Poultry farmers must wash and disinfect their cage rows after each flock. Today someone walks every aisle with a lance, in spray, ammonia and dust. We need a wheeled washing robot with a mast. One operator wheels it into an aisle, sets it to the cage fronts and starts it. It then travels along the row by itself while its jet covers the cages from bottom to top, finds the row's ends, and is moved by hand to the next aisle.

The house is wet throughout. Splash and wash-down reach every outer surface, though the machine is never the jet's target. If power fails, nothing may drop and the water must stop. The operator has both hands busy when pushing, so freeing the drive must need no tools. Stop plates may be fixed at the ends of each row.

| Need | Target or limit |
|---|---|
| Yearly volume | 30 |
| Farm pump | 200 bar, 18 l/min |
| Height of the level jet | 0.6 to 2.0 m |
| Coverage in one pass | both cage fronts and the floor |
| Doorway | 900 mm wide, 2,000 mm high |
| Aisle between cage fronts | 820 to 900 mm |
| Rail along the cage fronts, up to 30 mm high | centre at 770 mm; in older houses 350 to 600 mm |
| Length, without trailing lines | 1.8 m at most |
| Mass | 200 kg at most |
| Travel | 10 m/min, pulling 150 N of hose and cord, up a 3% fall |
| Head, lowest to highest point | 12 s at most |
| Supply | 230 V single phase, 1,000 W running |
| Water and disinfectant | two farm hoses with G3/8 male ends |
| Any foot-worked control | 250 N |
| Electrical standard, sealing | IEC 60204-1, IP65 |

The designer's answer:

**Under the door, up to the top tier**

The jet sets the loads. At 200 bar water leaves at about 200 m/s, and 18 l/min is 0.3 kg/s, so the recoil is 0.3 × 200 = 60 N. It can act 2.3 m above the floor on a machine narrow enough for an 820 mm aisle.

The door decides the mast. A carriage needs rail about 100 mm above the head's axis, so a one-piece mast that washes at 2.0 m stands 2.1 m high and doesn't pass. Hinging it down would mean tilting the head, hoses and drive at every door. I choose two stages. A fixed mast of two steel channels ends at 1,635 mm, and a stage of two 60 × 30 × 2 box tubes slides 900 mm in it. A second chain round the stage is fast to the mast on one strand and to the carriage on the other, so the carriage moves 1,800 mm. The head's axis then runs from 480 to 2,280 mm. Lowered, the highest point is the top idler's bracket at 1,782 mm.

For steering I weigh two separately driven wheels against one driven axle. The cage fronts already guide the machine, so one motor and a straight axle do. Four blue acetal rollers run along the cages. Their arms slide in 24 mm steps, which sets the width from 799 to 895 mm. Each front upright is built from three lengths, two of which can be left out, so that the front rollers can follow the rear ones down to the low rails of older houses.

The front wheels stand 935 mm ahead of the drive axle. The head's guard ends about 830 mm forward, so the head's weight stays inside the wheelbase. Sideways, recoil gives 60 × 2.28 = 137 Nm. Against it stands 180 × 9.81 × 0.215 = 380 Nm from the machine's weight, before the rollers help.

**Four axes, all on 24 V worm gearmotors**

*Travel.* A 200 W motor with 100:1 and a 12:24 chain gives 0.637 × 100 × 0.5 × 2 × 0.95 ≈ 60 Nm, or 460 N at the 260 mm tyres. Rolling at 5% of the weight takes 88 N, the 3% fall 53 N and the lines 150 N, together 291 N. The axle turns at 15 rpm, which is 12 m/min. It is 20 mm stainless 420. At 60 Nm its 56 mm keys bear 6,000 N on 50 × 2.5 mm, or 48 N/mm².

A pedal frees the gearmotor through a rod, so both hands stay on the rail. The far wheel runs on a bush and is coupled by a ball lock pin. With the pin drawn and the front tipped up, the machine swings round into the next aisle.

*Lift.* A like motor with 80:1 and 12:18 gives 940 N on the stage. I allow 17 kg for the stage and 22 kg for carriage and head, which counts twice: (17 + 44) × 9.81 = 598 N, plus 120 N when the jet presses down. That leaves about 220 N for friction and hoses. The carriage moves at 192 mm/s. A spring brake holds the load without power.

The lift chain's top idler stands on the mast's cap, which is 10 mm thick. In 6 mm it would be sound at the lift's rated pull, but at the peak it would rely on its welds and the web below. At the peak, twice the rated pull, each of the idler's two bolts presses with 1,880 N. As a beam on the channels alone, the 10 mm cap then reaches 1,880 × 57.5 / 700 = 154 N/mm², against a yield of 235. A plate this thick can't be folded in the 14 mm beside the far channel, so the cap is flat, and a 6 mm lug welded to its edge carries the energy chain's hood.

Track rollers carry the stage fore and aft, and acetal pads take side load on the channels' webs. The pads stand 355 mm apart, so recoil puts about 190 N on the upper one, or 0.2 N/mm².

*Swivel.* 60 W, 200:1 and 12:18 give 21 Nm. The jet's line passes 3 mm from the axis, so recoil hardly counts. An allowance of 8 kg at 0.1 m for the head's offset weight needs 8 Nm. The other 13 Nm must cover the union's seals, whose friction at 200 bar its maker has to state. The range of 280° runs from straight up, through the near side and down, to 10° above level on the far side.

*Sweep.* 25 W gives 6 Nm through mitre gears. The jet passes through the spindle's axis, so the motor works mainly against the friction of seals and bearings. The gears run in a closed, greased case whose bores locate both of them.

**Water across a turning head**

A hose looped round the swivel would be stiff at 200 bar and would twist on every pass. I put a through-bore rotary union round the 20 mm shaft instead, so that only a torsion cable winds. A second union feeds the spindle. Hose and head cables rise in a duct and hang in an energy chain of 100 mm bend radius. Its ends stand 200 mm apart, so both strands hang plumb. Elsewhere the hose's bends measure 52 mm inside, where 50 is allowed.

Mains come in through a plug with a 30 mA breaker. The 960 W supply is a sealed unit outside the control box, which keeps its heat out. Motors, valves, switches and screen have keyed plugs, so the gasketed box stays shut when one is changed. The stop button drops a contactor: motors stop, brakes set, valves close.

**Building 30 a year**

Chassis, mast and stage are laser-cut, folded and sawn S235, MIG welded and coated. That needs jigs but no dies, and holes and slots come free with the laser. Side shells, console and chin are vacuum-formed ABS; a metre-high injection tool makes no sense for 30 sets. Rear panels are pressed stainless. Tracks, rods and axles are stainless because a coat would wear off, and the slide pads and guides are acetal, which runs wet without grease.

Welded frames vary by a couple of millimetres, so what is bolted between the chassis cheeks has a 3 mm gap on each side, filled with slotted shims. Both base motors sit in slots and are tensioned by jack screws from inside, with the shells on.

The stage goes into the mast from below and the mast onto the chassis, which already has its axle, base motors and pedal; then come the lift's chains and the foot guard. Carriage and head are built on the bench and run onto the rails from above. Control box, hoses, covers, wheels and front frame follow. Stage rollers and pads come out through the channels' open sides with the stage in place.

**Against the brief**

- Volume: met; no process needs more than forming moulds, press tools and jigs.
- Pump: hoses and unions are rated 250 bar or more. The hose loses roughly 1.5 bar a metre, so about 10 bar in all, and valve, unions and elbows add theirs. The surge as the valves shut has to be worked out. To be tested.
- Jet height: met, 0.48 to 2.28 m.
- Coverage: the jet can be aimed at both cage fronts and the floor, though only 10° upward on the far side. Whether one pass washes them clean is to be tested. At 10 m/min the machine moves 1.6 m per climb, but a ±45° sweep of the level jet spans 0.6 m of cage front at most, so it must wash slower or in steps; the buyer must say if that will do.
- Doorway: met, 799 mm wide with the rollers in and 1,782 mm high, or 1,802 with the chain take-up fully used.
- Aisle: met, with up to 24 mm of play between settings.
- Cage rail: met at 770 and from 350 to 600 mm: the 110 mm rollers sit at most 36 mm off centre, and 36 + 15 = 51 mm stays within 55. The rear rollers have no setting between 620 and 768 mm.
- Length: met, 1,578 mm from pedal to front switch.
- Mass: 180 kg estimated; to be weighed.
- Travel: speed and torque met; grip on wet concrete to be tested.
- Moving by hand: not shown. The load on the front wheels and the pull that tips them up have to be worked out.
- Head travel: met, 1,800 / 192 = 9.4 s.
- Supply: met, 27 A × 24 V = 650 W with all drives at their rating, and under 800 W from the mains with losses and logic.
- Power failure: the valves are normally shut and the head's worms lock. The lift's brake must hold 598 × 0.0366 / (1.5 × 80) = 0.18 Nm; its rating has yet to be settled, and all of it tested.
- Farm hoses: met, two G3/8 swivel nuts.
- Foot control: to be tested. Pressed down with 250 N, the pedal's rods reach about 60 N/mm², but a toe lifting it as hard loads its upper stop about three times as much, some 190 N/mm², to be checked against the rod's yield before release.
- IEC 60204-1 and IP65: designed for; to be tested.
- Wet house: open. Chains, sprockets, track rollers and the flange bearings' inserts are plain steel and need a rustproof grade of sufficient strength.

Weak spots remain. Pad play lets the raised head lean about 6 mm each way. The mast's cap must pass a load test before release. Holding the load after a chain breaks is missed: the motor's chain and the lift chain together carry the stage, and a third chain the carriage; if any one broke, its load would fall. Before release, stage and carriage must each get a load arrester, which the model lacks. What trips it, what it grips and how hard it stops the load have to be worked out, and both must then be tried with each chain let go. Their weight comes off the 220 N left for friction and hoses, once for what rides on the stage and twice for what rides on the carriage. The row switches need stop plates that stand at least 130 mm out from the cages, because the play in the aisle can carry their levers away.

design.py (build123d, millimetres) builds the pieces and their assembly, and ends with product, the parts list, where each made piece names the folder of its shop programs. Its other words: bodies: what moves as one, the first standing still; joins: how the copies of a body hold; joints: a tree, each at 0 in the pose drawn; stops: copies that meet at the end of a range; loops: pins that close a linkage; couples: gears, screws, belts and cables; rolls: how it runs on the floor; springs: their two ends; cables: drawn only; order: each copy with the way it comes from, and how far; show: about six seconds of the product at work; along: threaded on before the wire is fixed; slings: cloth or cord fast to two bodies; yearly: how many are made in a year; spec: the ratings, loads, sizes and flows of such a product; drives: what moves each axis; tools: tool points with their payload. Part 1 of 6:

FILE: design.py
"""Barn washing robot: a narrow carriage with a two-stage chain mast and a two-axis spray head.

x runs forward from the drive axle, y to the left-hand ("far") side, z up from the floor.
"""
from functools import cache
from math import acos, atan2, cos, degrees, hypot, pi, radians, sin, tan

from build123d import *


X, Y, Z = Vector(1, 0, 0), Vector(0, 1, 0), Vector(0, 0, 1)
CUT, KEEP = Mode.SUBTRACT, Mode.INTERSECT
NEAR, FAR = SIDES = (-1, 1)
PITCH = {3: 0.5, 4: 0.7, 5: 0.8, 6: 1, 8: 1.25, 10: 1.5}  # ISO coarse threads
CLEAR = {3: 3.4, 4: 4.5, 5: 5.5, 6: 6.6, 8: 9, 10: 11}  # ISO 273 medium

# ---- Body: the side profile that shells, panels and cheeks share
seam_y, seam_gap, side_y, edge_r, skirt_z, front_x = 168, 0.5, 210, 42, 58, 322
tail_x, tail_r, knee_x, knee_z, knee_r, boot_slope, boot_seam_x = -217, 50, 128, 400, 80, 23.5, 62
chin_z, chin_seam_z, nose_x, nose_crown, desk_z, desk_slope, desk_end_x = 912, 937, -205, 23, 1088, 17.5, 168
crest_x, crest_r, deck_step = 365, 90, 1.5
shell_t, desk_t, chin_t, deck_t = 3, 3, 3, 1.5
hood_rows = [(150, -211, 250, -0.5, 90), (seam_y, nose_x, 240, 0, 90), (190, -193, 222, 1.6, 84), (204, -182, 203, 3.3, 74), (213, -174, 183, 4.7, 65), (224, -163, 164, 6.8, 60),
             (240, -143, 150, 11, 56), (262, -105, 132, 22, 50), (278, -62, 111, 39, 40), (287, -22, 90, 56, 28), (291, 15, 68, 72, 14)]  # y, nose, front, inset, front radius
fender_r, fender_z, fender_y, fender_lean, fender_edge_r = 194, 123, 231, 5, 36
hood_blend, fender_blend = 20, 12  # where hood and wheel arch run into the body's side
arch_x, arch_z, arch_r, arch_toe_r = 17, 103, 172, 42
panel_t, band_in, band_out, band_top, tongue_top = 1, 37, 100, 855, 768  # a horseshoe band is sunk in the knee panel, and runs on down the boot panel
band_deep, step_w, step_r, cord_edge_y = 2.5, 5, 5, -105
notch_y, notch_x, notch_step_z, inlet_y, inlet_zs = 55, -158, 195, 122, (136, 116)
inlet_hole, inlet_hole_y = 42, 126  # it passes one hose's union nut beside the other hose
boot_pull = 50  # from the upright: the press forms and trims the boot panel along this line
screw_y, strap_t, strap_y, strap_r, strap_angle, strap_hole_angle = 158, 4, 152, 54, 34, 11
screen_x, screen_size, screen_sink, screen_holes, screen_window = -12, (150, 204), 12, (126, 180), (-56, 56, -82, 82, 6)
button_x, stop_y, button_ys, button_hole = -146, 62, (-72, -110), 22.5
upstand_x, upstand_deep, upstand_y, upstand_z, upstand_flare, lamp_y, lamp_z = 192, 36, 103, 1255, 8, 45, 1202  # the flare of its foot ends within the printer's bed
shell_posts = [(110, 322), (240, 119), (228, 950)]
socket_hole, panel_socket_l, rear_socket_z, rear_socket_eye, front_socket_at, socket_tab_t = 12.5, 23, 715, 24, (300, 145, 70), 3  # where the lamps and row switches plug in

# ---- Chassis
tube, tube_wall, tube_r, rail_y, rail_z, rail_x0, rail_x1, rear_tube_x, rear_tube_z = 35, 2, 3, 179, 70, 200, 955, -168, 88
base_z, base_t = rail_z + tube / 2, 10
floor_z = base_z + base_t
cheek_y, cheek_t, cheek_inset, tab_end_y = 135, 4, 12, 166
cheek_gap, end_play = 3, 0.6  # on each side of what is bolted between the cheeks, for the weldment's +-2 and the coats; and beside what turns or slides
shim_size, shim_slot, box_bolt_hole, brace_bolt_hole = (80, 24), (58, 7), 7, 8
hole_columns, hole_pitch, hole_count, top_hole, hole_bar_y, hole_bar_t = [(170, 387), (285, 347)], 40, 8, 428, 204, 8
frame_bolt_ys, tube_sleeve_hole = (-115, 0, 115), 14
axle_z, tyre_d, tyre_w, track_y, hub_y0, hub_y1, wheel_pcd = 130, 260, 85, 215, 190, 250, 70
shaft_d, key_w, keyway_top = 20, 6, 12.8  # DIN 6885 key 6 x 6
key_l, hub_key_l, long_key_l, long_hub = 22, 36, 56, (44, 60)  # the long keys pass the travel drive's 60 N m at 48 N/mm2, and its peak at 96
bearing_pitch, bearing_h, insert_screw_z = 71, 23, 20  # KFL004 two-bolt flange unit, whose set screws locate the shaft
shaft_float = 0.3  # the end washers seat on the shaft, this far clear of hubs and bearings, so that their screws load no balls
dog_y, dog_t, dog_gap, dog_holes, drive_pin_d, hub_bush, hub_screw_z, dog_screw_z = 182, 10, 0.5, 6, 8, (23, 40), 8, -37  # the far wheel's coupling
front_axle_x, front_wheel_d, front_wheel_y, front_axle_d, front_hub_l, collar_l = 935, 130, 220, 15, 46, 12
pedal_pivot, pedal_y, pedal_x, pedal_z, pedal_t, pedal_rod_d = (-128, 238), 50, (-232, -170), 128, 3, 12
pedal_travel, toe_bar_d, toe_bar_up = 17.4, 10, 45
pedal_eye, lever_pivot, lever_arm, ball_h, ball_shank, link_rod_l = (-146, 205), (90, 7), (5, 35), 11, 25, 240  # DIN 71802 M6 ball joints
chain_guard_x, chain_guard_z, chain_guard_t, chain_guard_screws = (-80, 204), (62, 296), 1.5, (150, 286)
cord_clamp_at, cord_clamp_h, cord_clamp_holes, cord_d, chassis_earth = (-110, 150), 25, 24, 11, (165, 445)
pedal_arm = [(-232, 150), (-206, 150), (-140, 254), (-110, 250), (-112, 226), (-170, 140)]

# ---- Front frame and guide rollers
pipe_d, pipe_wall, slider_d, slider_wall = 33.7, 2.6, 28, 2  # 25A pipe over 28 tube
upright_x, upright_r, cross_bar_z, cross_bar_d = 1200, 120, 222, 26.9
# Each upright is three lengths. With one or both extensions left out, the front rollers come within 26 of every height that the side holes give the rear ones.
upright_tops, upright_bolt_drop, plug_in, plug_out = (318, 564, 684), 12, 16, 54
upright_bolt_zs = [z - upright_bolt_drop for z in upright_tops]
leg_z0, leg_pitch, leg_holes, top_bar_z, top_bar_y = upright_tops[2] - plug_out, 24, 4, 780, 312
socket_x, socket_z, socket_end_y, socket_plate_t = 177, 768, 310, 8
fork_y, fork_t, fork_w, fork_h, roller_y, roller_d, roller_h, roller_pin_d = 360, 4, 50, 128, 410, 75, 110, 12
arm_pitch, front_arm_l, rear_arm_l, front_arm_bolt_y, rear_arm_bolt_y = 24, 150, 92, 228, 278
switch_bolts, switch_bolt_z, switch_shelf_z, switch_strap_t = (-12, 12), 47, 72, 5
switch_u, switch_pitch, switch_angle_t = 74, 52, 3
switch_screws = [-switch_u + s * switch_pitch / 2 for s in SIDES]
handrail_x, handrail_y, handrail_z0, handrail_rise, handrail_wall = -47, 250, 1000, 150, 2
handrail_r, handrail_angle, handrail_run, handrail_corner_r, stay_d, stay_y, stay_plate_t = 180, 60, 52, 68, 20, 62, 4
handrail_top = Vector(handrail_x + handrail_r * (1 - cos(radians(handrail_angle))) + (handrail_run + handrail_corner_r) * sin(radians(handrail_angle)), 0,
                      handrail_z0 + handrail_rise + handrail_r * sin(radians(handrail_angle)) + (handrail_run + handrail_corner_r) * cos(radians(handrail_angle)))

# ---- Chains: No. 40 (ISO 606 08A)
chain_p, chain_h, chain_roller_d, tooth_w, sprocket_hub_l, set_screw_z = 12.7, 12, 7.9, 7.2, 22, 15
small_teeth, large_teeth, axle_teeth = 12, 18, 24
travel_links, motor_links, lift_links, cascade_links, swivel_links, anchor_links = 54, 36, 260, 200, 44, 104  # the last: from the anchor over the top to the carriage
chain_reach, chain_room = 10, 5  # from a chain's middle to the pin ends of its connecting link, and the room left beyond them
motor_z, motor_holes, motor_chain_y = 190, 60, 29
motor_strap, motor_strap_t, jack_u, jack_v, jack_off, jack_t = (130, 110), 6, 88, 30, 20, 8  # studs and jack screws tension the base chains from inside

# ---- Mast
stroke, plate_t, plate_r = 900, 6, 8
post_x, post_w, post_y, post_flange, post_wall, post_top, mast_cap_t = 305, 55, 94, 20, 3, 1635, 10
chain_x, lift_shaft_z, bracket_y, bracket_x, bracket_top, bracket_t, bracket_bolt_y = 320, 170, 60, (302, 368), 1782, 4, 35
# The idler bracket stands on a nut on each of two bolts that are fast in the mast's cap, and is locked by a second nut. They take up 20, which is
# 1.2% of the lift chain's length; at 12.7 two links come out.
idler_foot_x, idler_foot_t, take_up_nut_h, idler_lug_d = 342, 8, 6.8, 46
bracket_screw, cap_screw = (352, 1764), (321, -80)
keeper_d, keeper_h = 30, 27  # 3 under the lift chain, which so cannot leave the lower sprocket's teeth
foot_guard_x, foot_guard_y, foot_guard_h, foot_guard_t, foot_guard_screws = 371, 70, 123, 1.5, [(383, -11), (383, 11)]
guard_lid_x, guard_lid_y, guard_lid_screws = (300, 346), (-32, 22), [(311, -24), (336, -24)]
foot_x, foot_t, foot_bolts = (266, 378), 10, [(280, 115), (363, 115)]
mast_guard_x, mast_guard_y, mast_guard_z, mast_guard_t, tie_hole_pitch = 273, (-26, 52), (100, 466), 1.5, 40
anchor_z, tie_h, sensor_y, anchor_y, brace_z, brace_bolt_xs = 1220, 56, -45, 17, 1050, (252, 274)
flag_size, sensor_gap = (15, 20, 24), 2.5  # the flag is all that comes before the switches' faces: it trips each over the last 12 to 18 of the stroke
stage_x, stage_size, stage_y, stage_top, buffer_h = 376, (60, 30), 47, 2380, 40
stage_z0, stage_side = floor_z + buffer_h + stroke, stage_y + stage_size[1] / 2
stage_roller_zs, stage_bracket_h, clamp_z, cascade_x, cascade_top, cascade_pin_d = (1200, 1555), 56, 1160, 410, 2324, 12
take_up_y, take_up_w, take_up_deep, take_up_high, take_up_pin_l = 31, 40, 61, 15, 60  # a bolt through the stage's foot draws the lower idler's fork down by up to 20
foot_land, post_holes = 5, [(396, 1774 - 150 * k) for k in range(4)]
# Pads on the posts' webs guide the stage sideways. Washers under them are added or left out to suit the mast's width as welded, and the play takes up its
# +-1 along the stroke and the coats
pad_d, pad_x, pad_offset, pad_play, pad_shim_t, pad_thread_l = 36, post_x + post_w / 2, 48, 1.2, 1.6, 13
track_x, track_leg, track_t, track_z0, track_screw_x, track_pitch = 440, (20, 25), 3, 1150, 427, 150
track_screw_zs = [2224 - k * track_pitch for k in range(8)] + [2364]
track_bar = (12, 5)  # tapped, inside the stage posts
wheel_d, wheel_w, stud_shoulder, stud_l = 47, 14, 7, 13  # stud-type track roller, M10; it has 2 of play in the posts
link_plate, link_seat, packing_t, chain_half_w = (35.6, 23, 1.5), 8, 5, 7.1  # No. 40 WK-2 attachment: its tabs, and their face from the pitch line
link_holes = [(y, z) for y in (-12.7, 12.7) for z in (-4.75, 4.75)]
duct_x, duct_w, duct_z0, duct_t, duct_screw_x, duct_screw_zs = 279, 40, 1100, 2, 311.5, (1180, 1370, 1560)
hood_box = (212, 358, 108, 301, 1645, 1740)  # the folded box over the drag chain: x, y and z from and to
hood_box_bolts, hood_box_deep = [(331, 1670), (331, 1722)], 110
drag_y, drag_w, drag_h, drag_pitch, drag_r, drag_x, drag_loop_z = 261, 66, 40, 44, 100, 236, 1250
drag_ends = [(drag_x, 1640), (drag_x + 2 * drag_r, 2235)]  # both strands hang plumb over the whole lift
drag_holes = [(y, z) for y in (-19, 19) for z in (14, 34)]
chain_end_floor, chain_clamp_h, chain_clamp_off = 1 - drag_h / 2, 27, 7.5
corner_clamp_z, corner_clamp_off, corner_clamp_h = 2303, 14, 34  # holds the hose's ferrule over the chain's moving end

# ---- Carriage and head
carriage_x, carriage_y, carriage_z, carriage_roller_zs, yoke_roller_z, yoke_y = (448, 498), 63, (2055, 2398), (2130, 2330), 2372, 91
guide_y, guide_z, guide_h, guide_screw_x, guide_screw_pitch = 95, 2230, 146, 460, 126
arm_t, arm_y, arm_z, lug_t, lug_z, couplings = 6, 125, (2176, 2232), 6, 2186, [(480, -113), (390, 170)]
elbow_drop, elbow_l, elbow_turns, cross_hose_x = 33, 52, (30, 0), 559
bearing_press, small_press = 0.02, 0.01  # seats are bored N7 against creep, those of the spindle's small bearings M7; shoulders and the carriage hold the rings endwise
swivel_z, swivel_chain_x, head_holes, sleeve_l, swivel_motor_holes = 2280, 468, 56, 22, (52, 78)  # the motor's screws stand beside its chain
feed_d, feed_l, feed_journal, feed_collar, feed_outlet_x, feed_peg_r = 62, 42, 36, (48, 32), 628, 23.5  # the water crosses the swivel in a union round its shaft
swivel_seal, spindle_seal = (25, 35, 7), (15, 24, 5)  # ISO 6194 lip seals
head_x, head_t, head_y, head_z, head_lip_x, head_hub_l, head_hub_pcd = 696, 6, (-195, 45), (2232, 2463), 628, 24, 44
spindle_x, spindle_y, sweep_z, nozzle_z, spindle_d = 765, -150, 2346, 2283, 12
sweep_holes, sweep_pilot, sweep_pilot_l = (56, 28), 36, 10
case_z, case_half, case_flange, case_flange_t, case_bore, cap_t, cap_pcd = (2305, 2370), 22, 34, 10, 35, 6, 46  # the mitre gears' closed case
mitre_module, mitre_teeth, mitre_back, mitre_bore, mitre_flat = 1.5, 20, 30, 10, 4
water_d, nozzle_seal_t, union_seal_t = 7, 1.5, 1
lip_screws = [(648, -89), (636, -48)]
junction, head_lead = (-164, 2422), (-92, 2412)
head_tab_x, head_tab_y, head_tab_z, head_tab_w, head_clamp_off = 670, -58, 2214, 40, 13  # carries the clamp for the hose's elbow and the cable
guard_y, guard_z, guard_t, guard_r, guard_draft, post_l, guard_posts = (-195, 42), (2232, 2380), 2.5, 26, 3, 125, [(-85, 2338), (-38, 2272)]

# ---- Control box and valves
box_x, box_z, box_t, gasket_t, gasket_gap, box_bolts = 272, (470, 870), 2, 3, 2, [(x, z) for x in (205, 250) for z in (592, 748)]
rim_w, rim_t, box_deep = 20, 4, 125
din_rails, din_l, din_holes, entry_x, entry_pitch, entry_holes = [(0, 540), (0, 668), (-50, 795)], (220, 120), 0.8, 170, 20, 10
board_at, board_size, board_t, board_holes, standoff_h, earth_stud = (60, 792), (100, 76), 1.6, (90, 66), 10, (50, 497)
lid_stud, wire_gap = (40, 520), 20  # the lid has an earth stud of its own; the wires inside run this far behind it
supply_at, supply_size, supply_holes, supply_glands, supply_bar_t = (5, -5, 936), (270, 115, 48), (252, 90), (-5, 28), 10  # it stands in the open air of the hood, and keeps its heat out of the box
board_supply, board_inputs, board_outputs = (-26, -31), (14, -31), [(16 * k - 24, 31) for k in range(4)]
CLINCH = {3: (4.2, 6.3, 1.5), 4: (5.4, 7.9, 2), 5: (6.4, 8.7, 2)}  # self-clinching nuts: hole, body and its height
valve_at, valve_holes, valve_ys, valve_port_z, bonded_seal_t, plug_l = (80, 200), 56, (74, 109), -14, 2, 34
hose_d, hose_r = 12, 58  # SAE 100R19 DN6, 280 bar, may be bent to 50 inside
clamp_l, clamp_h, clamp_off, inlet_clamp_x, riser_x, riser_clamp_zs, hood_clamp_z, arm_clamp_at = 20, 26, 10, -185, 290, (520, 900), 1656, (200, 2262)


# ---------------------------------------------------------------- modelling aids
def at(origin, out=Z, along=None):
    return Location(Plane(origin, x_dir=along, z_dir=out))


def side_view(y):
    return Plane((0, y, 0), x_dir=X, z_dir=-Y)


def end_view(x):
    return Plane((x, 0, 0), x_dir=Y, z_dir=X)


def plan(z):
    return Plane((0, 0, z))


def outline(corners, plane=Plane.XY):
    """A face through corners (u, v), or (u, v, radius) where they are rounded."""
    points, edges, ends = [Vector(*c[:2]) for c in corners], [], []
    for k, (c, p) in enumerate(zip(corners, points)):
        a, b = (points[k - 1] - p).normalized(), (points[(k + 1) % len(points)] - p).normalized()
        r, half = c[2] if len(c) > 2 else 0, radians(a.get_angle(b)) / 2
        ends.append((p + a * (r / tan(half)), p + b * (r / tan(half))))
        if r:
            edges.append(Edge.make_three_point_arc(ends[k][0], p + (a + b).normalized() * (r / sin(half) - r), ends[k][1]))
    edges += [Edge.make_line(ends[k - 1][1], ends[k][0]) for k in range(len(ends)) if (ends[k - 1][1] - ends[k][0]).length > 1e-6]
    return Face(Wire.combine(edges)[0]).transform_shape(plane.reverse_transform)


def rectangle(u0, u1, v0, v1, r=0, plane=Plane.XY):
    return outline([(u0, v0, r), (u1, v0, r), (u1, v1, r), (u0, v1, r)], plane)


def beside(path, d, closed=False):
    """The path of corners, moved d to its left."""
    points, out = [Vector(*c[:2]) for c in path], []
    for k, (c, p) in enumerate(zip(path, points)):
        a = (p - points[k - 1] if k or closed else points[1] - p).normalized()
        b = (points[(k + 1) % len(points)] - p).normalized() if k < len(points) - 1 or closed else a
        q = p + Z.cross(a + b) * (d / (1 + a.dot(b)))
        out.append((q.X, q.Y, c[2] - d * (1 if a.cross(b).Z > 0 else -1) if len(c) > 2 and c[2] else 0))
    return out


def band(path, d0, d1, plane=Plane.XY):
    """The section of a sheet that follows the path, between d0 and d1 to its left."""
    return outline(beside(path, d0) + beside(path, d1)[::-1], plane)


def folded(path, t, r, plane=Plane.XY):
    """The section of a sheet t thick about this centre line, bent to the inside radius r."""
    return band([path[0], *[(*p, r + t / 2) for p in path[1:-1]], path[-1]], -t / 2, t / 2, plane)


def block(x0, x1, y0, y1, z0, z1, mode=Mode.ADD):
    with Locations(((x0 + x1) / 2, (y0 + y1) / 2, (z0 + z1) / 2)):
        Box(abs(x1 - x0), abs(y1 - y0), abs(z1 - z0), mode=mode)


def rods(d, starts, way, length, mode=Mode.ADD):
    with Locations(*[at(s, way) for s in starts]):
        Cylinder(d / 2, length, align=(Align.CENTER, Align.CENTER, Align.MIN), mode=mode)


def holes(d, starts, way, depth):
    rods(d, starts, way, depth, CUT)


def tapped(d, starts, way, depth):
    """Blind threads, with the core hole three pitches deeper."""
    holes(d, starts, way, depth)
    holes(round(d - PITCH[d], 1), starts, way, depth + 3 * PITCH[d])


def turned(profile, mode=Mode.ADD):
    """Revolves corners (radius, z) about Z."""
    revolve(outline(profile, Plane.XZ), Axis.Z, mode=mode)


def sleeve(d, bore, z0, z1, edge=0.5):
    inside = [(bore / 2 + edge, z1), (bore / 2, z1 - edge), (bore / 2, z0 + edge), (bore / 2 + edge, z0)] if bore else [(0, z1), (0, z0)]
    turned([(d / 2 - edge, z0), (d / 2, z0 + edge), (d / 2, z1 - edge), (d / 2 - edge, z1), *inside])


def hexagon(flats, z0, z1, mode=Mode.ADD):
    extrude(outline([(flats / 3 ** 0.5 * cos(k * pi / 3), flats / 3 ** 0.5 * sin(k * pi / 3)) for k in range(6)], plan(z0)), z1 - z0, Z, mode=mode)


def square(size, other=None):
    return [(a * size / 2, b * (other or size) / 2) for a in SIDES for b in SIDES]


def circle(pcd, count, first=0):
    return [(pcd / 2 * cos(radians(first + 360 * k / count)), pcd / 2 * sin(radians(first + 360 * k / count))) for k in range(count)]


def handed(part, side):
    """Handed pieces are drawn for the far side."""
    return part if side == FAR else mirror(part, Plane.XZ)


def pitch_r(teeth):
    return chain_p / 2 / sin(pi / teeth)


def chain_centres(links, a, b):
    """Between sprockets of a and b teeth, for a chain of so many links."""
    free = links - (a + b) / 2
    return chain_p / 4 * (free + (free ** 2 - 2 * ((b - a) / pi) ** 2) ** 0.5)


def desk(x):
    return desk_z + x * tan(radians(desk_slope))


def boot(x):
    return knee_z + (x - knee_x) * tan(radians(boot_slope))


# ---------------------------------------------------------------- places that several pieces share
travel_motor = ((chain_centres(travel_links, small_teeth, axle_teeth) ** 2 - (motor_z - axle_z) ** 2) ** 0.5, motor_z)
lift_motor = (chain_x - (chain_centres(motor_links, small_teeth, large_teeth) ** 2 - (motor_z - lift_shaft_z) ** 2) ** 0.5, motor_z)
idler_z, bracket_z0 = lift_shaft_z + chain_centres(lift_links, large_teeth, large_teeth), post_top + mast_cap_t + 1
idler_foot_z, foot_guard_top = post_top + mast_cap_t + take_up_nut_h, floor_z + foot_guard_h
cascade_zs = (cascade_top - chain_centres(cascade_links, small_teeth, small_teeth), cascade_top)
carriage_link_z = 2 * cascade_top - anchor_z - (anchor_links - small_teeth / 2) * chain_p
swivel_motor_z = swivel_z - chain_centres(swivel_links, small_teeth, large_teeth)
desk_out = Vector(-sin(radians(desk_slope)), 0, cos(radians(desk_slope)))
boot_out = Vector(-sin(radians(boot_slope)), 0, cos(radians(boot_slope)))
desk_way = Y.cross(desk_out)
knee_path = [(knee_x, chin_z - 1), (knee_x, knee_z, knee_r), (boot_seam_x + seam_gap, boot(boot_seam_x + seam_gap))]
boot_path = [(boot_seam_x, boot(boot_seam_x)), (tail_x, boot(tail_x), tail_r), (tail_x, skirt_z)]
deck_path = [(crest_x, 1000), (crest_x, desk(crest_x) - deck_step, crest_r), (desk_end_x + seam_gap, desk(desk_end_x + seam_gap) - deck_step)]
hood_ys = (-seam_y - 12, 0, seam_y + 12)
cover_screws = {  # x and z on the outer skin, the way out, and what the screw passes
    "knee": [*[(knee_x, z, -X, panel_t) for z in (896, 693, 482)], (boot_seam_x + 10, boot(boot_seam_x + 10), boot_out, panel_t)],
    "boot": [*[(x, boot(x), boot_out, panel_t) for x in (boot_seam_x - 12, -172)], (tail_x, 92, -X, panel_t)],
    "console": [(x, desk(x), desk_out, desk_t) for x in (-142, -80, -10, desk_end_x - 14)],
    "deck": [(x, desk(x) - deck_step, desk_out, deck_t) for x in (desk_end_x + 15, 232)],
    "chin": [(x, chin_z, -Z, chin_t) for x in (-115, 92)]}
seam_bars = [cover_screws["knee"][0], cover_screws["knee"][-1]]
front_cover_zs = (260, 660, 1060)
chain_way, sensor_reach = chain_reach + chain_room, stage_x - flag_size[0] - sensor_gap - post_x
link_reach = link_seat + packing_t  # from a chain's centre line to the face that its attachment link bolts on
anchor_x, carriage_link_x = cascade_x - pitch_r(small_teeth) - link_reach, cascade_x + pitch_r(small_teeth) + link_reach
tie_zs = (anchor_z - stroke, anchor_z, handrail_top.Z)
stage_roller_xs = (post_x + post_wall + wheel_d / 2 + 0.05, post_x + post_w - post_wall - wheel_d / 2 - 0.05)  # the head's weight presses the lower pair back, the upper forward
front_roller_xs = (track_x + wheel_d / 2 + 0.05, track_x + wheel_d / 2 + 1)  # the lower pair bears; the upper stands clear, and only stops a kick back
rear_roller_x = track_x - track_t - wheel_d / 2 - 0.05
head_face, box_floor = head_x + head_t, box_x - box_t
lid_x = box_floor - box_deep
pad_zs = [z - pad_offset for z in stage_roller_zs]
inlet_z = sum(inlet_zs) / 2
screen_place = at((screen_x, 0, desk(screen_x)), desk_out, desk_way) * Pos(0, 0, -screen_sink)
button_places = [at((button_x, y, desk(button_x)), desk_out, desk_way) for y in (stop_y, *button_ys)]
upstand_lead = Vector(upstand_x + 18, 0, desk(upstand_x + 18) - deck_step)
upstand_feet = [upstand_lead + Y * (s * 80) for s in SIDES]
upstand_bosses = [(s * 84, 1205) for s in SIDES]
pedal_edge = (Vector(*pedal_arm[2]) - Vector(*pedal_arm[1])).normalized()
pedal_stop = Vector(*pedal_arm[1]) + pedal_edge * 98 + Z.cross(pedal_edge) * (pedal_rod_d / 2)
pedal_rods = [pedal_pivot, (pedal_stop.X, pedal_stop.Y)]
toe_bar = Vector(*pedal_arm[1]) + pedal_edge * toe_bar_up + Z.cross(pedal_edge) * 2
spring_foot, spring_top = Vector(-180, 36, pedal_z + pedal_t), Vector(pedal_stop.X, 36, pedal_stop.Y - pedal_rod_d / 2)
fork_places = [at((x, s * fork_y, z), Z, X * s) for x, z in ((socket_x, socket_z), (upright_x, top_bar_z)) for s in SIDES]


def cover_places(cover):
    places = [at((x, s * screw_y, z), out) for x, z, out, _ in cover_screws[cover] for s in SIDES]
    return places + [at((x, 0, z), out) for x, z, out, _ in seam_bars if cover == "knee"]


def screw_holes(places, d=CLEAR[4]):
    with Locations(*places):
        Cylinder(d / 2, 14, mode=CUT)


def nose_circle(nose, inset=0):
    """Centre x, centre z and radius of the hood's round nose, which touches the desk and the chin."""
    slope = radians(desk_slope)
    apex = (chin_z + inset + inset / cos(slope) - desk_z) / tan(slope)
    r = (nose - apex) * tan(slope / 2) / (1 - tan(slope / 2))
    return nose + r, chin_z + inset + r, r


def hood_nose(y, wall=0):
    """The nose is crowned in plan."""
    return nose_x - nose_crown * (1 - (y / seam_y) ** 2) + wall * hypot(1, 2 * nose_crown * y / seam_y ** 2)


def nose_point(y, z):
    cx, cz, r = nose_circle(hood_nose(y))
    return Vector(cx - (r * r - (z - cz) ** 2) ** 0.5, y, z)


def strap_place(y):
    p = nose_point(y, chin_seam_z)
    up, across = nose_point(y, chin_seam_z + 0.01) - p, nose_point(y + 0.01, chin_seam_z) - p
    out = up.cross(across).normalized()
    return at(p - out * (desk_t + 0.1), out, across)


strap_places = [strap_place(y) for y in (-strap_y, 0, strap_y)]
strap_holes = [Pos(0, 0, -strap_r) * Rot(s * strap_hole_angle, 0, 0) * Pos(0, 0, strap_r) for s in SIDES]
chin_strap_screws, console_strap_screws = ([p * hole * Pos(0, 0, desk_t + 0.3) for p in strap_places] for hole in strap_holes)


# ---------------------------------------------------------------- skin
def wedge(y, nose, front, inset, r):
    """A section of the hood, seen from the side."""
    def arc(x, z, radius, a0, a1):
        return Edge.make_three_point_arc(*[(x + radius * cos(radians(a)), y, z + radius * sin(radians(a))) for a in (a0, (a0 + a1) / 2, a1)])

    top = desk(front - r) - (inset + r) / cos(radians(desk_slope))
    arcs = [arc(front - r, chin_z + inset + r, r, -90, 0), arc(front - r, top, r, 0, 90 + desk_slope), arc(*nose_circle(nose, inset), 90 + desk_slope, 270)]
    return Wire([e for a, b in zip(arcs, arcs[1:] + arcs[:1]) for e in (a, Edge.make_line(a @ 1, b @ 0))])


def hood_row(k, wall):
    """A row of the hood, moved inward square to its flanks."""
    row, before, after = hood_rows[k], hood_rows[max(k - 1, 0)], hood_rows[min(k + 1, len(hood_rows) - 1)]
    _, nose, front, inset, r = slopes = [(b - a) / (after[0] - before[0]) for a, b in zip(before, after)]
    back = wall if row is after else wall * sin(atan2(nose + inset - front, 3))
    corner = (hypot(1, (front - inset) / 2 ** 0.5 - (2 ** 0.5 - 1) * r) - (hypot(1, front) + hypot(1, inset)) / 2 ** 0.5) / (2 ** 0.5 - 1)
    return [size - back * slope + wall * move for size, slope, move in zip(row, slopes, (0, hypot(1, nose), -hypot(1, front), hypot(1, inset), corner))]


@cache
def shell_body(wall=0):
    """The far side of the body as a solid: column and boot, the hood's bulge and the wheel arch. With a wall: the room inside."""
    profile = [(tail_x, -10, tail_r), (crest_x, -10, tail_r), deck_path[1], (knee_x, desk(knee_x) - deck_step, tail_r), knee_path[1], boot_path[1]]
    bulge = Solid.make_loft([wedge(*hood_row(k, wall)) for k in range(len(hood_rows))])
    with BuildPart() as fender:
        r, edge = fender_r - wall, fender_edge_r - wall
        extrude(outline([(-r, -10, fender_edge_r + 4), (r, -10, fender_edge_r + 4), (r, fender_z + r, r), (-r, fender_z + r, r)], side_view(-wall)), 130, -Y)
        fillet(fender.faces().sort_by(Axis.Y)[-1].edges(), edge)
    with BuildPart() as body:
        extrude(outline(beside(profile, wall, closed=True), side_view(side_y - wall)), 70, -Y)
        fillet(body.faces().sort_by(Axis.Y)[-1].edges(), edge_r - wall)
        for swelling, blend in ((bulge, hood_blend), (Pos(0, fender_y, 0) * Rot(0, 0, -fender_lean) * fender.part, fender_blend)):
            add(swelling)
            fillet([e for e in body.edges(Select.NEW) if e.center().Y > seam_y], blend + wall)
    return body.part


def arch_outline(y):
    x0, x1, top = arch_x - arch_r, arch_x + arch_r, arch_z + arch_r
    return outline([(tail_x - 20, 25), (x1, 25), (x1, top, arch_r), (x0, top, arch_r), (x0, skirt_z, arch_toe_r), (tail_x - 20, skirt_z)], side_view(y))


side_holes = [(x, z + rise) for x, z in hole_columns for rise in [k * hole_pitch for k in range(hole_count)] + [top_hole]]


@cache
def far_shell():
    with BuildPart() as p:
        add(shell_body())
        add(shell_body(shell_t), mode=CUT)
        block(-300, front_x, seam_y + seam_gap, 300, skirt_z, 1300, KEEP)
        extrude(arch_outline(seam_y), 110, Y, mode=CUT)
        holes(20, [(x, side_y - 15, z) for x, z in side_holes], Y, 20)
        holes(36, [(handrail_x, handrail_y, handrail_z0 + 20)], Z, 80)
    return p.part


def make_far_shell():
    with BuildPart() as p:
        add(far_shell())
        holes(rear_socket_eye, [(hole_columns[0][0], side_y - 15, rear_socket_z)], Y, 20)  # the shell comes off over the rear switch's socket
    return p.part


def make_near_shell():
    return handed(far_shell(), NEAR)


@cache
def hood_body(wall=0):
    """The middle of the hood as a solid."""
    return Solid.make_loft([wedge(y, hood_nose(y, wall), 260, wall, 20) for y in hood_ys])


def screen_recess(wall=0):
    flare, (length, width) = tan(radians(40)), screen_size
    grow = lambda z: (z + screen_sink + wall) * flare + wall * tan(radians(25))
    return Solid.make_loft([rectangle(-length / 2 - grow(z), length / 2 + grow(z), -width / 2 - grow(z), width / 2 + grow(z), 6 + grow(z),
                                      Plane(screen_place * Pos(0, 0, z + screen_sink))).outer_wire() for z in (-screen_sink - wall, 5)])


@cache
def console_body(wall=0):
    with BuildPart() as p:
        add(hood_body(wall))
        add(screen_recess(wall), mode=CUT)
        new = p.edges(Select.NEW)
        fillet(new, 12 - wall)
    return p.part


def make_console():
    with BuildPart() as p:
        add(console_body())
        add(console_body(desk_t), mode=CUT)
        block(-300, 300, -seam_y, seam_y, chin_seam_z + seam_gap / 2, 1300, KEEP)
        with Locations(at((desk_end_x, 0, desk(desk_end_x)), desk_out, desk_way)):
            Box(400, 400, 600, align=(Align.MIN, Align.CENTER, Align.CENTER), mode=CUT)
        extrude(rectangle(*screen_window, Plane(screen_place)), 8, desk_out, both=True, mode=CUT)
        screw_holes([screen_place * Pos(u, v) for u, v in square(*screen_holes)] + cover_places("console") + console_strap_screws)
        screw_holes(button_places, button_hole)
    return p.part


def make_chin():
    with BuildPart() as p:
        add(hood_body())
        add(hood_body(chin_t), mode=CUT)
        block(-300, knee_x - seam_gap, -seam_y, seam_y, 800, chin_seam_z - seam_gap / 2, KEEP)
        screw_holes(cover_places("chin") + chin_strap_screws)
    return p.part


def make_nose_strap():
    with BuildPart() as p:
        half = radians(strap_angle / 2)
        leg, peak = strap_r * tan(half) + 3, strap_r / cos(half) - strap_r
        extrude(band([(-leg * cos(half), peak - leg * sin(half)), (0, peak, strap_r), (leg * cos(half), peak - leg * sin(half))], -strap_t, 0, end_view(0)), 8, X, both=True)
        screw_holes(strap_holes, 4)
    return p.part


def skin_sheet(path, d0, d1, y0, y1):
    extrude(band(path, d0, d1, side_view(y0)), y1 - y0, Y)


def joggle(y, before, after):
    """A step in a panel's face, from one depth to another."""
    return [(y - step_w / 2, before, step_r), (y + step_w / 2, after, step_r)]


def banded(path, half=seam_y):
    """Borders, sunk band and tongue, swept along a side profile."""
    steps = [*joggle(-band_out, 0, band_deep), *joggle(-band_in, band_deep, 0), *joggle(band_in, 0, band_deep), *joggle(band_out, band_deep, 0)]
    with BuildPart() as p:
        with BuildLine() as line:
            FilletPolyline(*[(c[0], 0, c[1]) for c in path], radius=path[1][2])
        sweep(band([(-half, 0), *steps, (half, 0)], 0, panel_t, Plane(line.wire() @ 0, x_dir=Y, z_dir=line.wire() % 0)), line.wire())
    return p.part


def knee_sheet(path=knee_path, half=seam_y):
    band_z, tongue_z, tongue_r, outer = band_top - band_out, tongue_top - band_in, band_in + 2 * step_w, joggle(band_out, band_deep, 0)
    section = lambda face, z: band(face, 0, panel_t, Plane((knee_x, 0, z), x_dir=Y, z_dir=-Z))
    with BuildPart() as p:  # band and tongue each end in a half round
        revolve(section([(0, band_deep), *outer, (2 * half, 0)], band_z), Axis((0, 0, band_z), X), 180)
        extrude(section([(-half, 0), *joggle(-band_out, 0, band_deep), *outer, (half, 0)], band_z), band_z - tongue_z, -Z)
        block(0, front_x, -half, half, tongue_z, path[0][1], KEEP)
        holes(2 * tongue_r, [(0, 0, tongue_z)], X, front_x)
        revolve(section([(0, 0), *joggle(band_in, 0, band_deep), (tongue_r, band_deep)], tongue_z), Axis((0, 0, tongue_z), X), 180)
        add(banded([(knee_x, tongue_z), *path[1:]], half))
    return p.part


def make_knee_panel():
    with BuildPart() as p:
        add(knee_sheet())
        screw_holes(cover_places("knee"))
    return p.part


def make_boot_panel():
    pull = Z.rotate(Axis.Y, -boot_pull)
    with BuildPart() as p:
        add(banded(boot_path))
        for end, y0 in ((Vector(notch_x, 0, boot(notch_x)), -notch_y), (Vector(tail_x + band_deep, 0, notch_step_z), cord_edge_y)):  # the ways for foot and cord
            extrude(rectangle(-400, 0, y0, notch_y, 0, Plane(end, x_dir=Y.cross(pull), z_dir=pull)), 200, pull, both=True, mode=CUT)
        holes(inlet_hole, [(tail_x - 5, inlet_hole_y, inlet_z)], X, 12)
        screw_holes(cover_places("boot"))
    return p.part


def make_deck():
    with BuildPart() as p:
        skin_sheet(deck_path, 0, deck_t, -seam_y, seam_y)
        centre = Vector(crest_x - crest_r, 0, desk(crest_x - crest_r) - deck_step - crest_r / cos(radians(desk_slope)))
        with Locations(at(centre, Vector(1, 0, -tan(radians(30))))):
            Box(500, 500, 300, align=(Align.CENTER, Align.CENTER, Align.MIN), mode=CUT)
        block(centre.X, 400, -post_y - 2, post_y + duct_w + 2, 1000, 1300, CUT)  # mast, chain and duct pass here
        screw_holes(cover_places("deck") + [at(f, desk_out) for f in upstand_feet])
        screw_holes([at(upstand_lead, desk_out)], socket_hole)
    return p.part


def upstand_outline(inset, x):
    return rectangle(-upstand_y + inset, upstand_y - inset, 1000, upstand_z - inset, 52 - inset, end_view(x))


def above_deck(lift, mode):
    with Locations(at((0, 0, desk(0) - deck_step) + desk_out * lift, desk_out)):
        Box(900, 900, 400, align=(Align.CENTER, Align.CENTER, Align.MIN), mode=mode)


def make_upstand():
    with BuildPart() as room:
        extrude(upstand_outline(3, upstand_x + 3), upstand_deep, X)
        above_deck(10, KEEP)
    with BuildPart() as foot:
        y, r = upstand_y + upstand_flare, upstand_flare
        flare = [(y - 2, 0), (y - 2, 1), (upstand_y, 1, r - 2.5), (upstand_y, r + 2)]
        extrude(outline(flare + [(-c[0], *c[1:]) for c in flare[::-1]], Plane(upstand_lead, x_dir=Y, z_dir=desk_way)), upstand_deep, desk_way, both=True)
        block(upstand_x, upstand_x + upstand_deep - 3, -y, y, 1000, upstand_z, KEEP)
    with BuildPart() as p:
        extrude(upstand_outline(0, upstand_x), upstand_deep - 3, X)
        chamfer(p.faces().sort_by(Axis.X)[0].edges(), 1.5)
        add(foot.part)
        above_deck(0, KEEP)
        add(room.part, mode=CUT)
        rods(10, [(upstand_x + 1, y, z) for y, z in upstand_bosses], X, upstand_deep - 4)
        holes(3.4, [(upstand_x + 12, y, z) for y, z in upstand_bosses], X, upstand_deep)
        holes(3.4, upstand_feet, desk_out, 12)
        extrude(rectangle(-8, 40, -8, 8, 8, Plane(upstand_lead - desk_out, x_dir=desk_way, z_dir=desk_out)), 14, desk_out, mode=CUT)  # for the lamps' socket
        holes(16.5, [(upstand_x, s * lamp_y, lamp_z) for s in SIDES], X, 4)
    return p.part


def make_upstand_back():
    with BuildPart() as p:
        x, z0 = upstand_x + upstand_deep - 3, desk(upstand_x + upstand_deep)
        extrude(outline([(-upstand_y, z0), (upstand_y, z0), (upstand_y, upstand_z, 52), (-upstand_y, upstand_z, 52)], end_view(x)), 3, X)
        holes(CLEAR[4], [(x, y, z) for y, z in upstand_bosses], X, 3)
    return p.part


def make_front_cover():
    with BuildPart() as p:
        y0, y1, x = post_y + 2, side_y - shell_t - 1, -deck_t / 2
        extrude(outline([(cheek_y + 2, floor_z + 2), (y1, floor_z + 2), (y1, 1148, 42), (y0, 1148), (y0, 228), (cheek_y + 2, 228, 8)], end_view(x)), deck_t, X)
        holes(CLEAR[4], [(x, screw_y, z) for z in front_cover_zs], X, deck_t)
    return p.part


def make_shell_post():
    with BuildPart() as p:
        sleeve(25, 0, 0, side_y - shell_t - cheek_y - cheek_t)
        holes(3.4, [(0, 0, 0)], Z, 17)
    return p.part


# ---------------------------------------------------------------- chassis
def box_tube(w, h, length, plane=Plane.XY):
    extrude(rectangle(-w / 2, w / 2, -h / 2, h / 2, tube_r, plane), length, Z)
    extrude(rectangle(-w / 2 + tube_wall, w / 2 - tube_wall, -h / 2 + tube_wall, h / 2 - tube_wall, tube_r - tube_wall, plane), length, Z, mode=CUT)


def make_rail():
    with BuildPart() as p:
        box_tube(tube, tube, rail_x1 - rail_x0)
        holes(front_axle_d + 0.25, [(-tube, front_wheel_d / 2 - rail_z, front_axle_x - rail_x0)], X, 2 * tube)
        holes(CLEAR[6], [(0, tube / 2, front_axle_x - rail_x0)], -Y, tube_wall)  # a set bolt keeps the axle from turning
    return p.part


def make_end_tube():
    with BuildPart() as p:
        box_tube(tube, tube, 2 * rail_y + tube)
        holes(tube_sleeve_hole, [(-tube, 0, rail_y + tube / 2 + y) for y in frame_bolt_ys], X, 2 * tube)
    return p.part


def make_tube_sleeve():  # keeps a frame bolt from crushing the tube
    with BuildPart() as p:
        r, bore, weld = tube_sleeve_hole / 2 - 0.1, CLEAR[8] / 2, 1.3  # the weld fills this chamfer and is dressed flush
        turned([(r - weld, 0), (r, weld), (r, tube - weld), (r - weld, tube), (bore + 0.5, tube), (bore, tube - 0.5), (bore, 0.5), (bore + 0.5, 0)])
    return p.part


def make_rear_tube():
    with BuildPart() as p:
        box_tube(tube, tube, 2 * cheek_y)
        holes(4, [(0, -tube, cheek_y)], Y, tube)  # vent
    return p.part


def make_base_plate():
    with BuildPart() as p:
        half = [(rail_x0, 188, 5), (front_x - 5, 188, 5), (front_x - 5, cheek_y, 5), (foot_x[1] + 2, cheek_y, 5), (foot_x[1] + 2, 70, 10), (430, 70, 10)]
        extrude(outline(half + [(x, -y, r) for x, y, r in half[::-1]], plan(base_z)), base_t, Z)
        holes(CLEAR[10], [(x, s * y, base_z) for x, y in foot_bolts for s in SIDES], Z, base_t)
        holes(8, [(stage_x + stage_size[0] / 2, s * stage_y, base_z) for s in SIDES], Z, base_t)
        holes(CLEAR[6], [(chain_x, 0, base_z)], Z, base_t)
        holes(5, [(*c, base_z) for c in foot_guard_screws], Z, base_t)
        holes(40, [(240, 0, base_z)], Z, base_t)  # drain
    return p.part


def cheek_tab(x, z, out, depth, width):
    """A lug folded outward, whose face lies depth under the skin at x, z."""
    mid, way = cheek_y + cheek_t / 2, out.cross(Y)
    plane = Plane(Vector(x, 0, z) - way * (width / 2), x_dir=out, z_dir=way)
    return Solid.extrude(folded([(-cheek_inset - 4, mid), (-depth - cheek_t / 2, mid), (-depth - cheek_t / 2, tab_end_y)], cheek_t, cheek_t, plane), way * width)


@cache
def cheek_blank():
    edge = [(front_x + 2, 0), (front_x + 2, desk(front_x) - deck_step, 70), (nose_x + 25, desk(nose_x + 25), 30), (nose_x + 25, chin_z, 45), (knee_x, chin_z, 2), knee_path[1],
            boot_path[1], (tail_x, 0)]
    edge, z0 = beside(edge, cheek_inset, closed=True), skirt_z + 4
    axle_slot = [(-14, z0, 3), (-14, axle_z + 14, 14), (14, axle_z + 14, 14), (14, z0, 3)]
    edge = [(rail_x0 - 1, z0, 5), (rail_x0 - 1, floor_z), (edge[0][0], floor_z), *edge[1:-1], (edge[-1][0], z0, 5), *axle_slot]
    screws = [s for cover in cover_screws.values() for s in cover] + [(front_x, z, X, deck_t) for z in front_cover_zs]
    a, b = cover_screws["knee"][-1], cover_screws["boot"][0]
    windows = [(handrail_x - 20.1, handrail_x + 20.1, handrail_z0 - 8.1, handrail_z0 + 0.1, 0), (10, 190, 960, 1050, 25), (-85, 40, 235, 270, 15),
               *[(197, 258, *zs, 20) for zs in ((300, 560), (620, 720), (780, 905))]]
    bores = {CLEAR[8]: [(s * bearing_pitch / 2, axle_z) for s in SIDES], CLEAR[6]: pedal_rods, brace_bolt_hole: [(x, brace_z) for x in brace_bolt_xs],
             box_bolt_hole: box_bolts, CLEAR[4]: shell_posts}
    with BuildPart() as p:
        extrude(outline(edge, side_view(cheek_y)), cheek_t, Y)
        extrude([rectangle(*window, side_view(cheek_y)) for window in windows], cheek_t, Y, mode=CUT)
        for d, spots in bores.items():
            holes(d, [(x, cheek_y, z) for x, z in spots], Y, cheek_t)
        add([cheek_tab(*s, 22) for s in screws if s not in (a, b)] + [cheek_tab((a[0] + b[0]) / 2, (a[1] + b[1]) / 2, *a[2:], 46)])
        screw_holes([at(Vector(x, screw_y, z) - out * depth, out) for x, z, out, depth in screws], 4)
    return p.part


def cheek(side):
    x, z = lift_motor if side == FAR else travel_motor
    with BuildPart() as p:
        add(cheek_blank())
        slots = [rectangle(x + u - 8.5, x + u + 8.5, z + v - 4.5, z + v + 4.5, 4.5, side_view(cheek_y)) for u, v in square(motor_holes)]  # they tension the chain
        extrude(slots, cheek_t, Y, mode=CUT)
        if side == FAR:
            holes(CLEAR[6], [(valve_at[0] + s * valve_holes / 2, cheek_y, valve_at[1]) for s in SIDES], Y, cheek_t)
            holes(CLEAR[6], [(inlet_clamp_x, cheek_y, inlet_z), *[(riser_x + clamp_off, cheek_y, z) for z in riser_clamp_zs]], Y, cheek_t)
        else:
            holes(4, [(cord_clamp_at[0], cheek_y, cord_clamp_at[1] + s * cord_clamp_holes / 2) for s in SIDES], Y, cheek_t)
            holes(5, [(chassis_earth[0], cheek_y, chassis_earth[1])], Y, cheek_t)
    return handed(p.part, side)


def make_near_cheek():
    return cheek(NEAR)


def make_far_cheek():
    return cheek(FAR)


def make_seam_bar():
    with BuildPart() as p:
        block(-10, 10, -cheek_y, cheek_y, -10, 0)
        holes(4, [(0, 0, 0)], -Z, 10)
    return p.part


def make_seam_bridge():  # passes under the knee panel's sunk band, and bears on its tongue
    with BuildPart() as p:
        half = [(band_in - 15, 0), (band_in - 11, -band_deep - 1.5), (cheek_y, -band_deep - 1.5), (cheek_y, -20)]
        extrude(outline(half + [(-y, z) for y, z in half[::-1]], end_view(0)), 5, X, both=True)
        tapped(4, [(0, 0, 0)], -Z, 10)
    return p.part


def make_cheek_shim():  # slides over a pair of slack screws; it is picked from sheets of 1 to 5 to fill the gap as found, and is drawn for the nominal one
    (length, width), (reach, slot) = shim_size, shim_slot
    with BuildPart() as p:
        end = reach - slot / 2
        extrude(rectangle(end - length, end, -width / 2, width / 2, 3), cheek_gap, Z)
        extrude(rectangle(-slot / 2, end + slot, -slot / 2, slot / 2, slot / 2), cheek_gap, Z, mode=CUT)
    return p.part


def make_supply_bar():
    with BuildPart() as p:
        block(-10, 10, -cheek_y, cheek_y, -supply_bar_t, 0)
        holes(5, [(0, supply_at[1] + s * supply_holes[1] / 2, 0) for s in SIDES], -Z, supply_bar_t)
    return p.part


def make_motor_strap():  # carries a gearmotor's four studs, and spreads their load over the cheek's slots
    with BuildPart() as p:
        u, v = motor_strap[0] / 2, motor_strap[1] / 2
        extrude(rectangle(-u, u, -v, v, 10), motor_strap_t, Z)
        holes(8, [(*c, 0) for c in square(motor_holes)], Z, motor_strap_t)
    return p.part


def make_jack_lug():
    with BuildPart() as p:
        extrude(outline([(-15, 0), (15, 0), (15, jack_off + 12, 6), (-15, jack_off + 12, 6)]), jack_t, Z)
        holes(8, [(0, jack_off, 0)], Z, jack_t)
    return p.part


def make_chain_guard():  # shuts the travel chain off from the pedal's opening and from below
    (x0, x1), (z0, z1), t, y = chain_guard_x, chain_guard_z, chain_guard_t, cheek_y - cheek_gap
    with BuildPart() as p:
        extrude(folded([(x0 + t / 2, z1), (x0 + t / 2, z0 + t / 2), (x1, z0 + t / 2), (x1, base_z - 2)], t, 2 * t, side_view(0)), y, Y, both=True)
        rod = -pedal_y - ball_h
        ways = [(-y - 20, cord_clamp_h / 2 - cheek_y + 15, cord_clamp_at[1] - 16), (rod - 5, rod + 5, 195), (valve_ys[0] - 12, y + 20, 160)]  # slots for cord, link rod and hoses
        extrude([rectangle(y0, y1, z, z1 + 20, 4, end_view(x0)) for y0, y1, z in ways], t, X, mode=CUT)
        screw_holes(chain_guard_places)
    return p.part


chain_guard_places = [at((chain_guard_x[0], 0, chain_guard_screws[1]), -X, Z), at((chain_guard_screws[0], 0, chain_guard_z[0]), -Z, X)]

def make_hole_bar():
    with BuildPart() as p:
        y0, y1, z0, z1 = cheek_y + cheek_t, hole_bar_y - hole_bar_t / 2, -34, top_hole + 34
        extrude(folded([(y0, z0), (y1, z0), (y1, z1), (y0, z1)], hole_bar_t, 10, end_view(0)), 12.5, X, both=True)
        holes(8, [(0, hole_bar_y, z - hole_columns[0][1]) for _, z in side_holes[:hole_count + 1]], -Y, hole_bar_t)
        holes(socket_hole, [(0, hole_bar_y, rear_socket_z - hole_columns[0][1])], -Y, hole_bar_t)
    return p.part


def make_socket_tab():  # holds the front switch's socket under the base plate
    with BuildPart() as p:
        up = base_z - front_socket_at[2]
        extrude(outline([(-13, up), (-13, -13, 6), (13, -13, 6), (13, up)]), socket_tab_t, Z)
        holes(socket_hole, [(0, 0, 0)], Z, socket_tab_t)
    return p.part


def make_handrail_bar():
    with BuildPart() as p:
        extrude(rectangle(-20, 20, -handrail_y - 18, handrail_y + 18, 18), 8, -Z)
        holes(16, [(0, s * handrail_y, 0) for s in SIDES], -Z, 8)
    return p.part


def make_spigot():
    with BuildPart() as p:
        r = pipe_d / 2 - handrail_wall - 0.3
        turned([(0, -7), (7.4, -7), (7.9, -6.5), (7.9, 0), (r, 0), (r, 46), (r - 2, 50), (0, 50)])
    return p.part


def keyseat(z, length):
    extrude(rectangle(-key_w / 2, key_w / 2, z - length / 2, z + length / 2, key_w / 2, end_view(shaft_d / 2 - 3.5)), 6, X, mode=CUT)


def keyway(z0, z1):
    block(0, keyway_top, -key_w / 2, key_w / 2, z0, z1, CUT)


def pin(d, length, thread, depth):
    """A bar about its middle, tapped at both ends."""
    sleeve(d, 0, -length / 2, length / 2)
    for s in SIDES:
        tapped(thread, [(0, 0, s * length / 2)], Z * -s, depth)


sprocket_key = (sprocket_hub_l - tooth_w / 2) / 2  # from a sprocket's teeth to the middle of its key
axle_keys = [(-motor_chain_y - long_key_l / 2, long_key_l), (-(hub_y0 + hub_y1) / 2, long_key_l), (dog_y, hub_key_l)]  # middle and length
lift_keys = [(-sprocket_key, key_l), (motor_chain_y + sprocket_key, key_l)]
lift_shaft_y = post_y + bearing_h + shaft_float


def make_drive_axle():
    with BuildPart() as p:
        pin(shaft_d, 2 * (hub_y1 + shaft_float), 8, 18)
        for key in axle_keys:
            keyseat(*key)
    return p.part


def make_lift_shaft():
    with BuildPart() as p:
        pin(shaft_d, 2 * lift_shaft_y, 8, 18)
        for key in lift_keys:
            keyseat(*key)
    return p.part


hub_face, hub_back, hub_end = -2, -12, hub_y1 - track_y
dog_face = hub_back - dog_gap


def wheel_hub(bore, z0):
    """The rim's seat and flange; an inner boss reaches back to z0."""
    r, boss = bore / 2, [(22, z0), (23, z0 + 1), (23, hub_back)] if z0 < hub_back else []
    turned([(r + 0.5, z0), *boss, (43.5, hub_back), (44, hub_back + 0.5), (44, hub_face - 0.5), (43.5, hub_face), (24, hub_face), (24, hub_end - 2), (22, hub_end),
            (r + 0.5, hub_end), (r, hub_end - 0.5), (r, z0 + 0.5)])
    holes(8, [(u, v, hub_face) for u, v in circle(wheel_pcd, 3, 60)], -Z, hub_face - hub_back)


def make_wheel_hub():
    with BuildPart() as p:
        wheel_hub(shaft_d, hub_y0 - track_y)
        keyway(hub_y0 - track_y, hub_end)
        holes(5, [(shaft_d / 2, 0, hub_screw_z)], X, 20)
    return p.part


def make_free_hub():  # with its drive pin drawn the far wheel runs free, and the robot can be swung round into the next aisle
    with BuildPart() as p:
        wheel_hub(hub_bush[0], hub_back)
        holes(drive_pin_d + 0.25, [(wheel_pcd / 2, 0, hub_face)], -Z, hub_face - hub_back)
    return p.part


def make_drive_dog():  # keyed to the axle behind the free hub
    with BuildPart() as p:
        z0, z1, r = cheek_y + cheek_t + bearing_h - track_y, dog_face - dog_t, shaft_d / 2
        turned([(r + 0.5, z0), (21, z0), (22, z0 + 1), (22, z1), (43.5, z1), (44, z1 + 0.5), (44, dog_face - 0.5), (43.5, dog_face), (r + 0.5, dog_face), (r, dog_face - 0.5),
                (r, z0 + 0.5)])
        keyway(z0, dog_face)
        holes(drive_pin_d + 0.25, [(u, v, z1) for u, v in circle(wheel_pcd, dog_holes)], Z, dog_t)
        holes(5, [(r, 0, dog_screw_z)], X, 20)
    return p.part


def ring(d, bore, length):
    with BuildPart() as p:
        sleeve(d, bore, 0, length)
    return p.part


def make_axle_spacer():
    return ring(28, 20.5, hub_y0 - cheek_y - cheek_t - bearing_h)


def make_end_washer():
    with BuildPart() as p:
        Cylinder(17, 3, align=(Align.CENTER, Align.CENTER, Align.MIN))
        holes(CLEAR[8], [(0, 0, 0)], Z, 3)
    return p.part


def make_front_axle():
    with BuildPart() as p:
        pin(front_axle_d, 2 * front_wheel_y + front_hub_l + 0.6, 8, 18)
    return p.part


def make_pedal():
    with BuildPart() as p:
        y, z = pedal_y - pedal_t / 2, pedal_z + pedal_t / 2
        extrude(folded([(-y, 270), (-y, z), (y, z), (y, 270)], pedal_t, pedal_t, end_view(pedal_x[0])), 140, X)
        corners = [(pedal_x[0], pedal_z - 5), *[(*c, r) for c, r in zip(pedal_arm, (6, 4, 12, 12, 8, 4))], (pedal_x[1], pedal_z - 5)]
        extrude(outline(corners, side_view(0)), pedal_y + 1, Y, both=True, mode=KEEP)
        holes(pedal_rod_d + 0.5, [(pedal_pivot[0], -pedal_y, pedal_pivot[1])], Y, 2 * pedal_y)
        holes(14, [(-168, -pedal_y, 178)], Y, 2 * pedal_y)
        holes(CLEAR[6], [(pedal_eye[0], -pedal_y, pedal_eye[1])], Y, pedal_t)  # for the link rod
        holes(4, [spring_foot], -Z, pedal_t)
        holes(toe_bar_d + 0.1, [(toe_bar.X, -pedal_y, toe_bar.Y)], Y, 2 * pedal_y)
    return p.part


def make_toe_bar():  # a toe under it lifts the pedal out of its detent
    with BuildPart() as p:
        rods(toe_bar_d, [(0, 0, -pedal_y)], Z, 2 * pedal_y)
    return p.part


def make_pedal_rod():
    with BuildPart() as p:
        pin(pedal_rod_d, 2 * (cheek_y - cheek_gap), 6, 14)
    return p.part


def make_pedal_spacer():
    return ring(20, 12.5, cheek_y - cheek_gap - pedal_y - end_play)


def make_pedal_spring():
    with BuildPart() as p:
        rods(12, [(0, 0, 0)], Z, spring_l)
        holes(8.8, [(0, 0, 0)], Z, spring_l)
    return p.part


spring_l = (spring_top - spring_foot).length - 1.5


# ---------------------------------------------------------------- front frame, guide rollers and handrail
def pipe_along(path, d, wall):
    plane = Plane(path @ 0, z_dir=path % 0)
    sweep(Face(Wire.make_circle(d / 2, plane), [Wire.make_circle(d / 2 - wall, plane)]), path)


def pipe(d, wall, z0, z1):
    rods(d, [(0, 0, z0)], Z, z1 - z0)
    holes(d - 2 * wall, [(0, 0, z0)], Z, z1 - z0)


def cope(z):
    """The saddle that sits on a 25A pipe which runs along Y."""
    holes(pipe_d, [(0, -30, z)], Y, 60)


def cope_reach(d):
    return ((pipe_d / 2) ** 2 - (d / 2 - slider_wall) ** 2) ** 0.5


upright_x0 = rail_x1 + 2 * tube
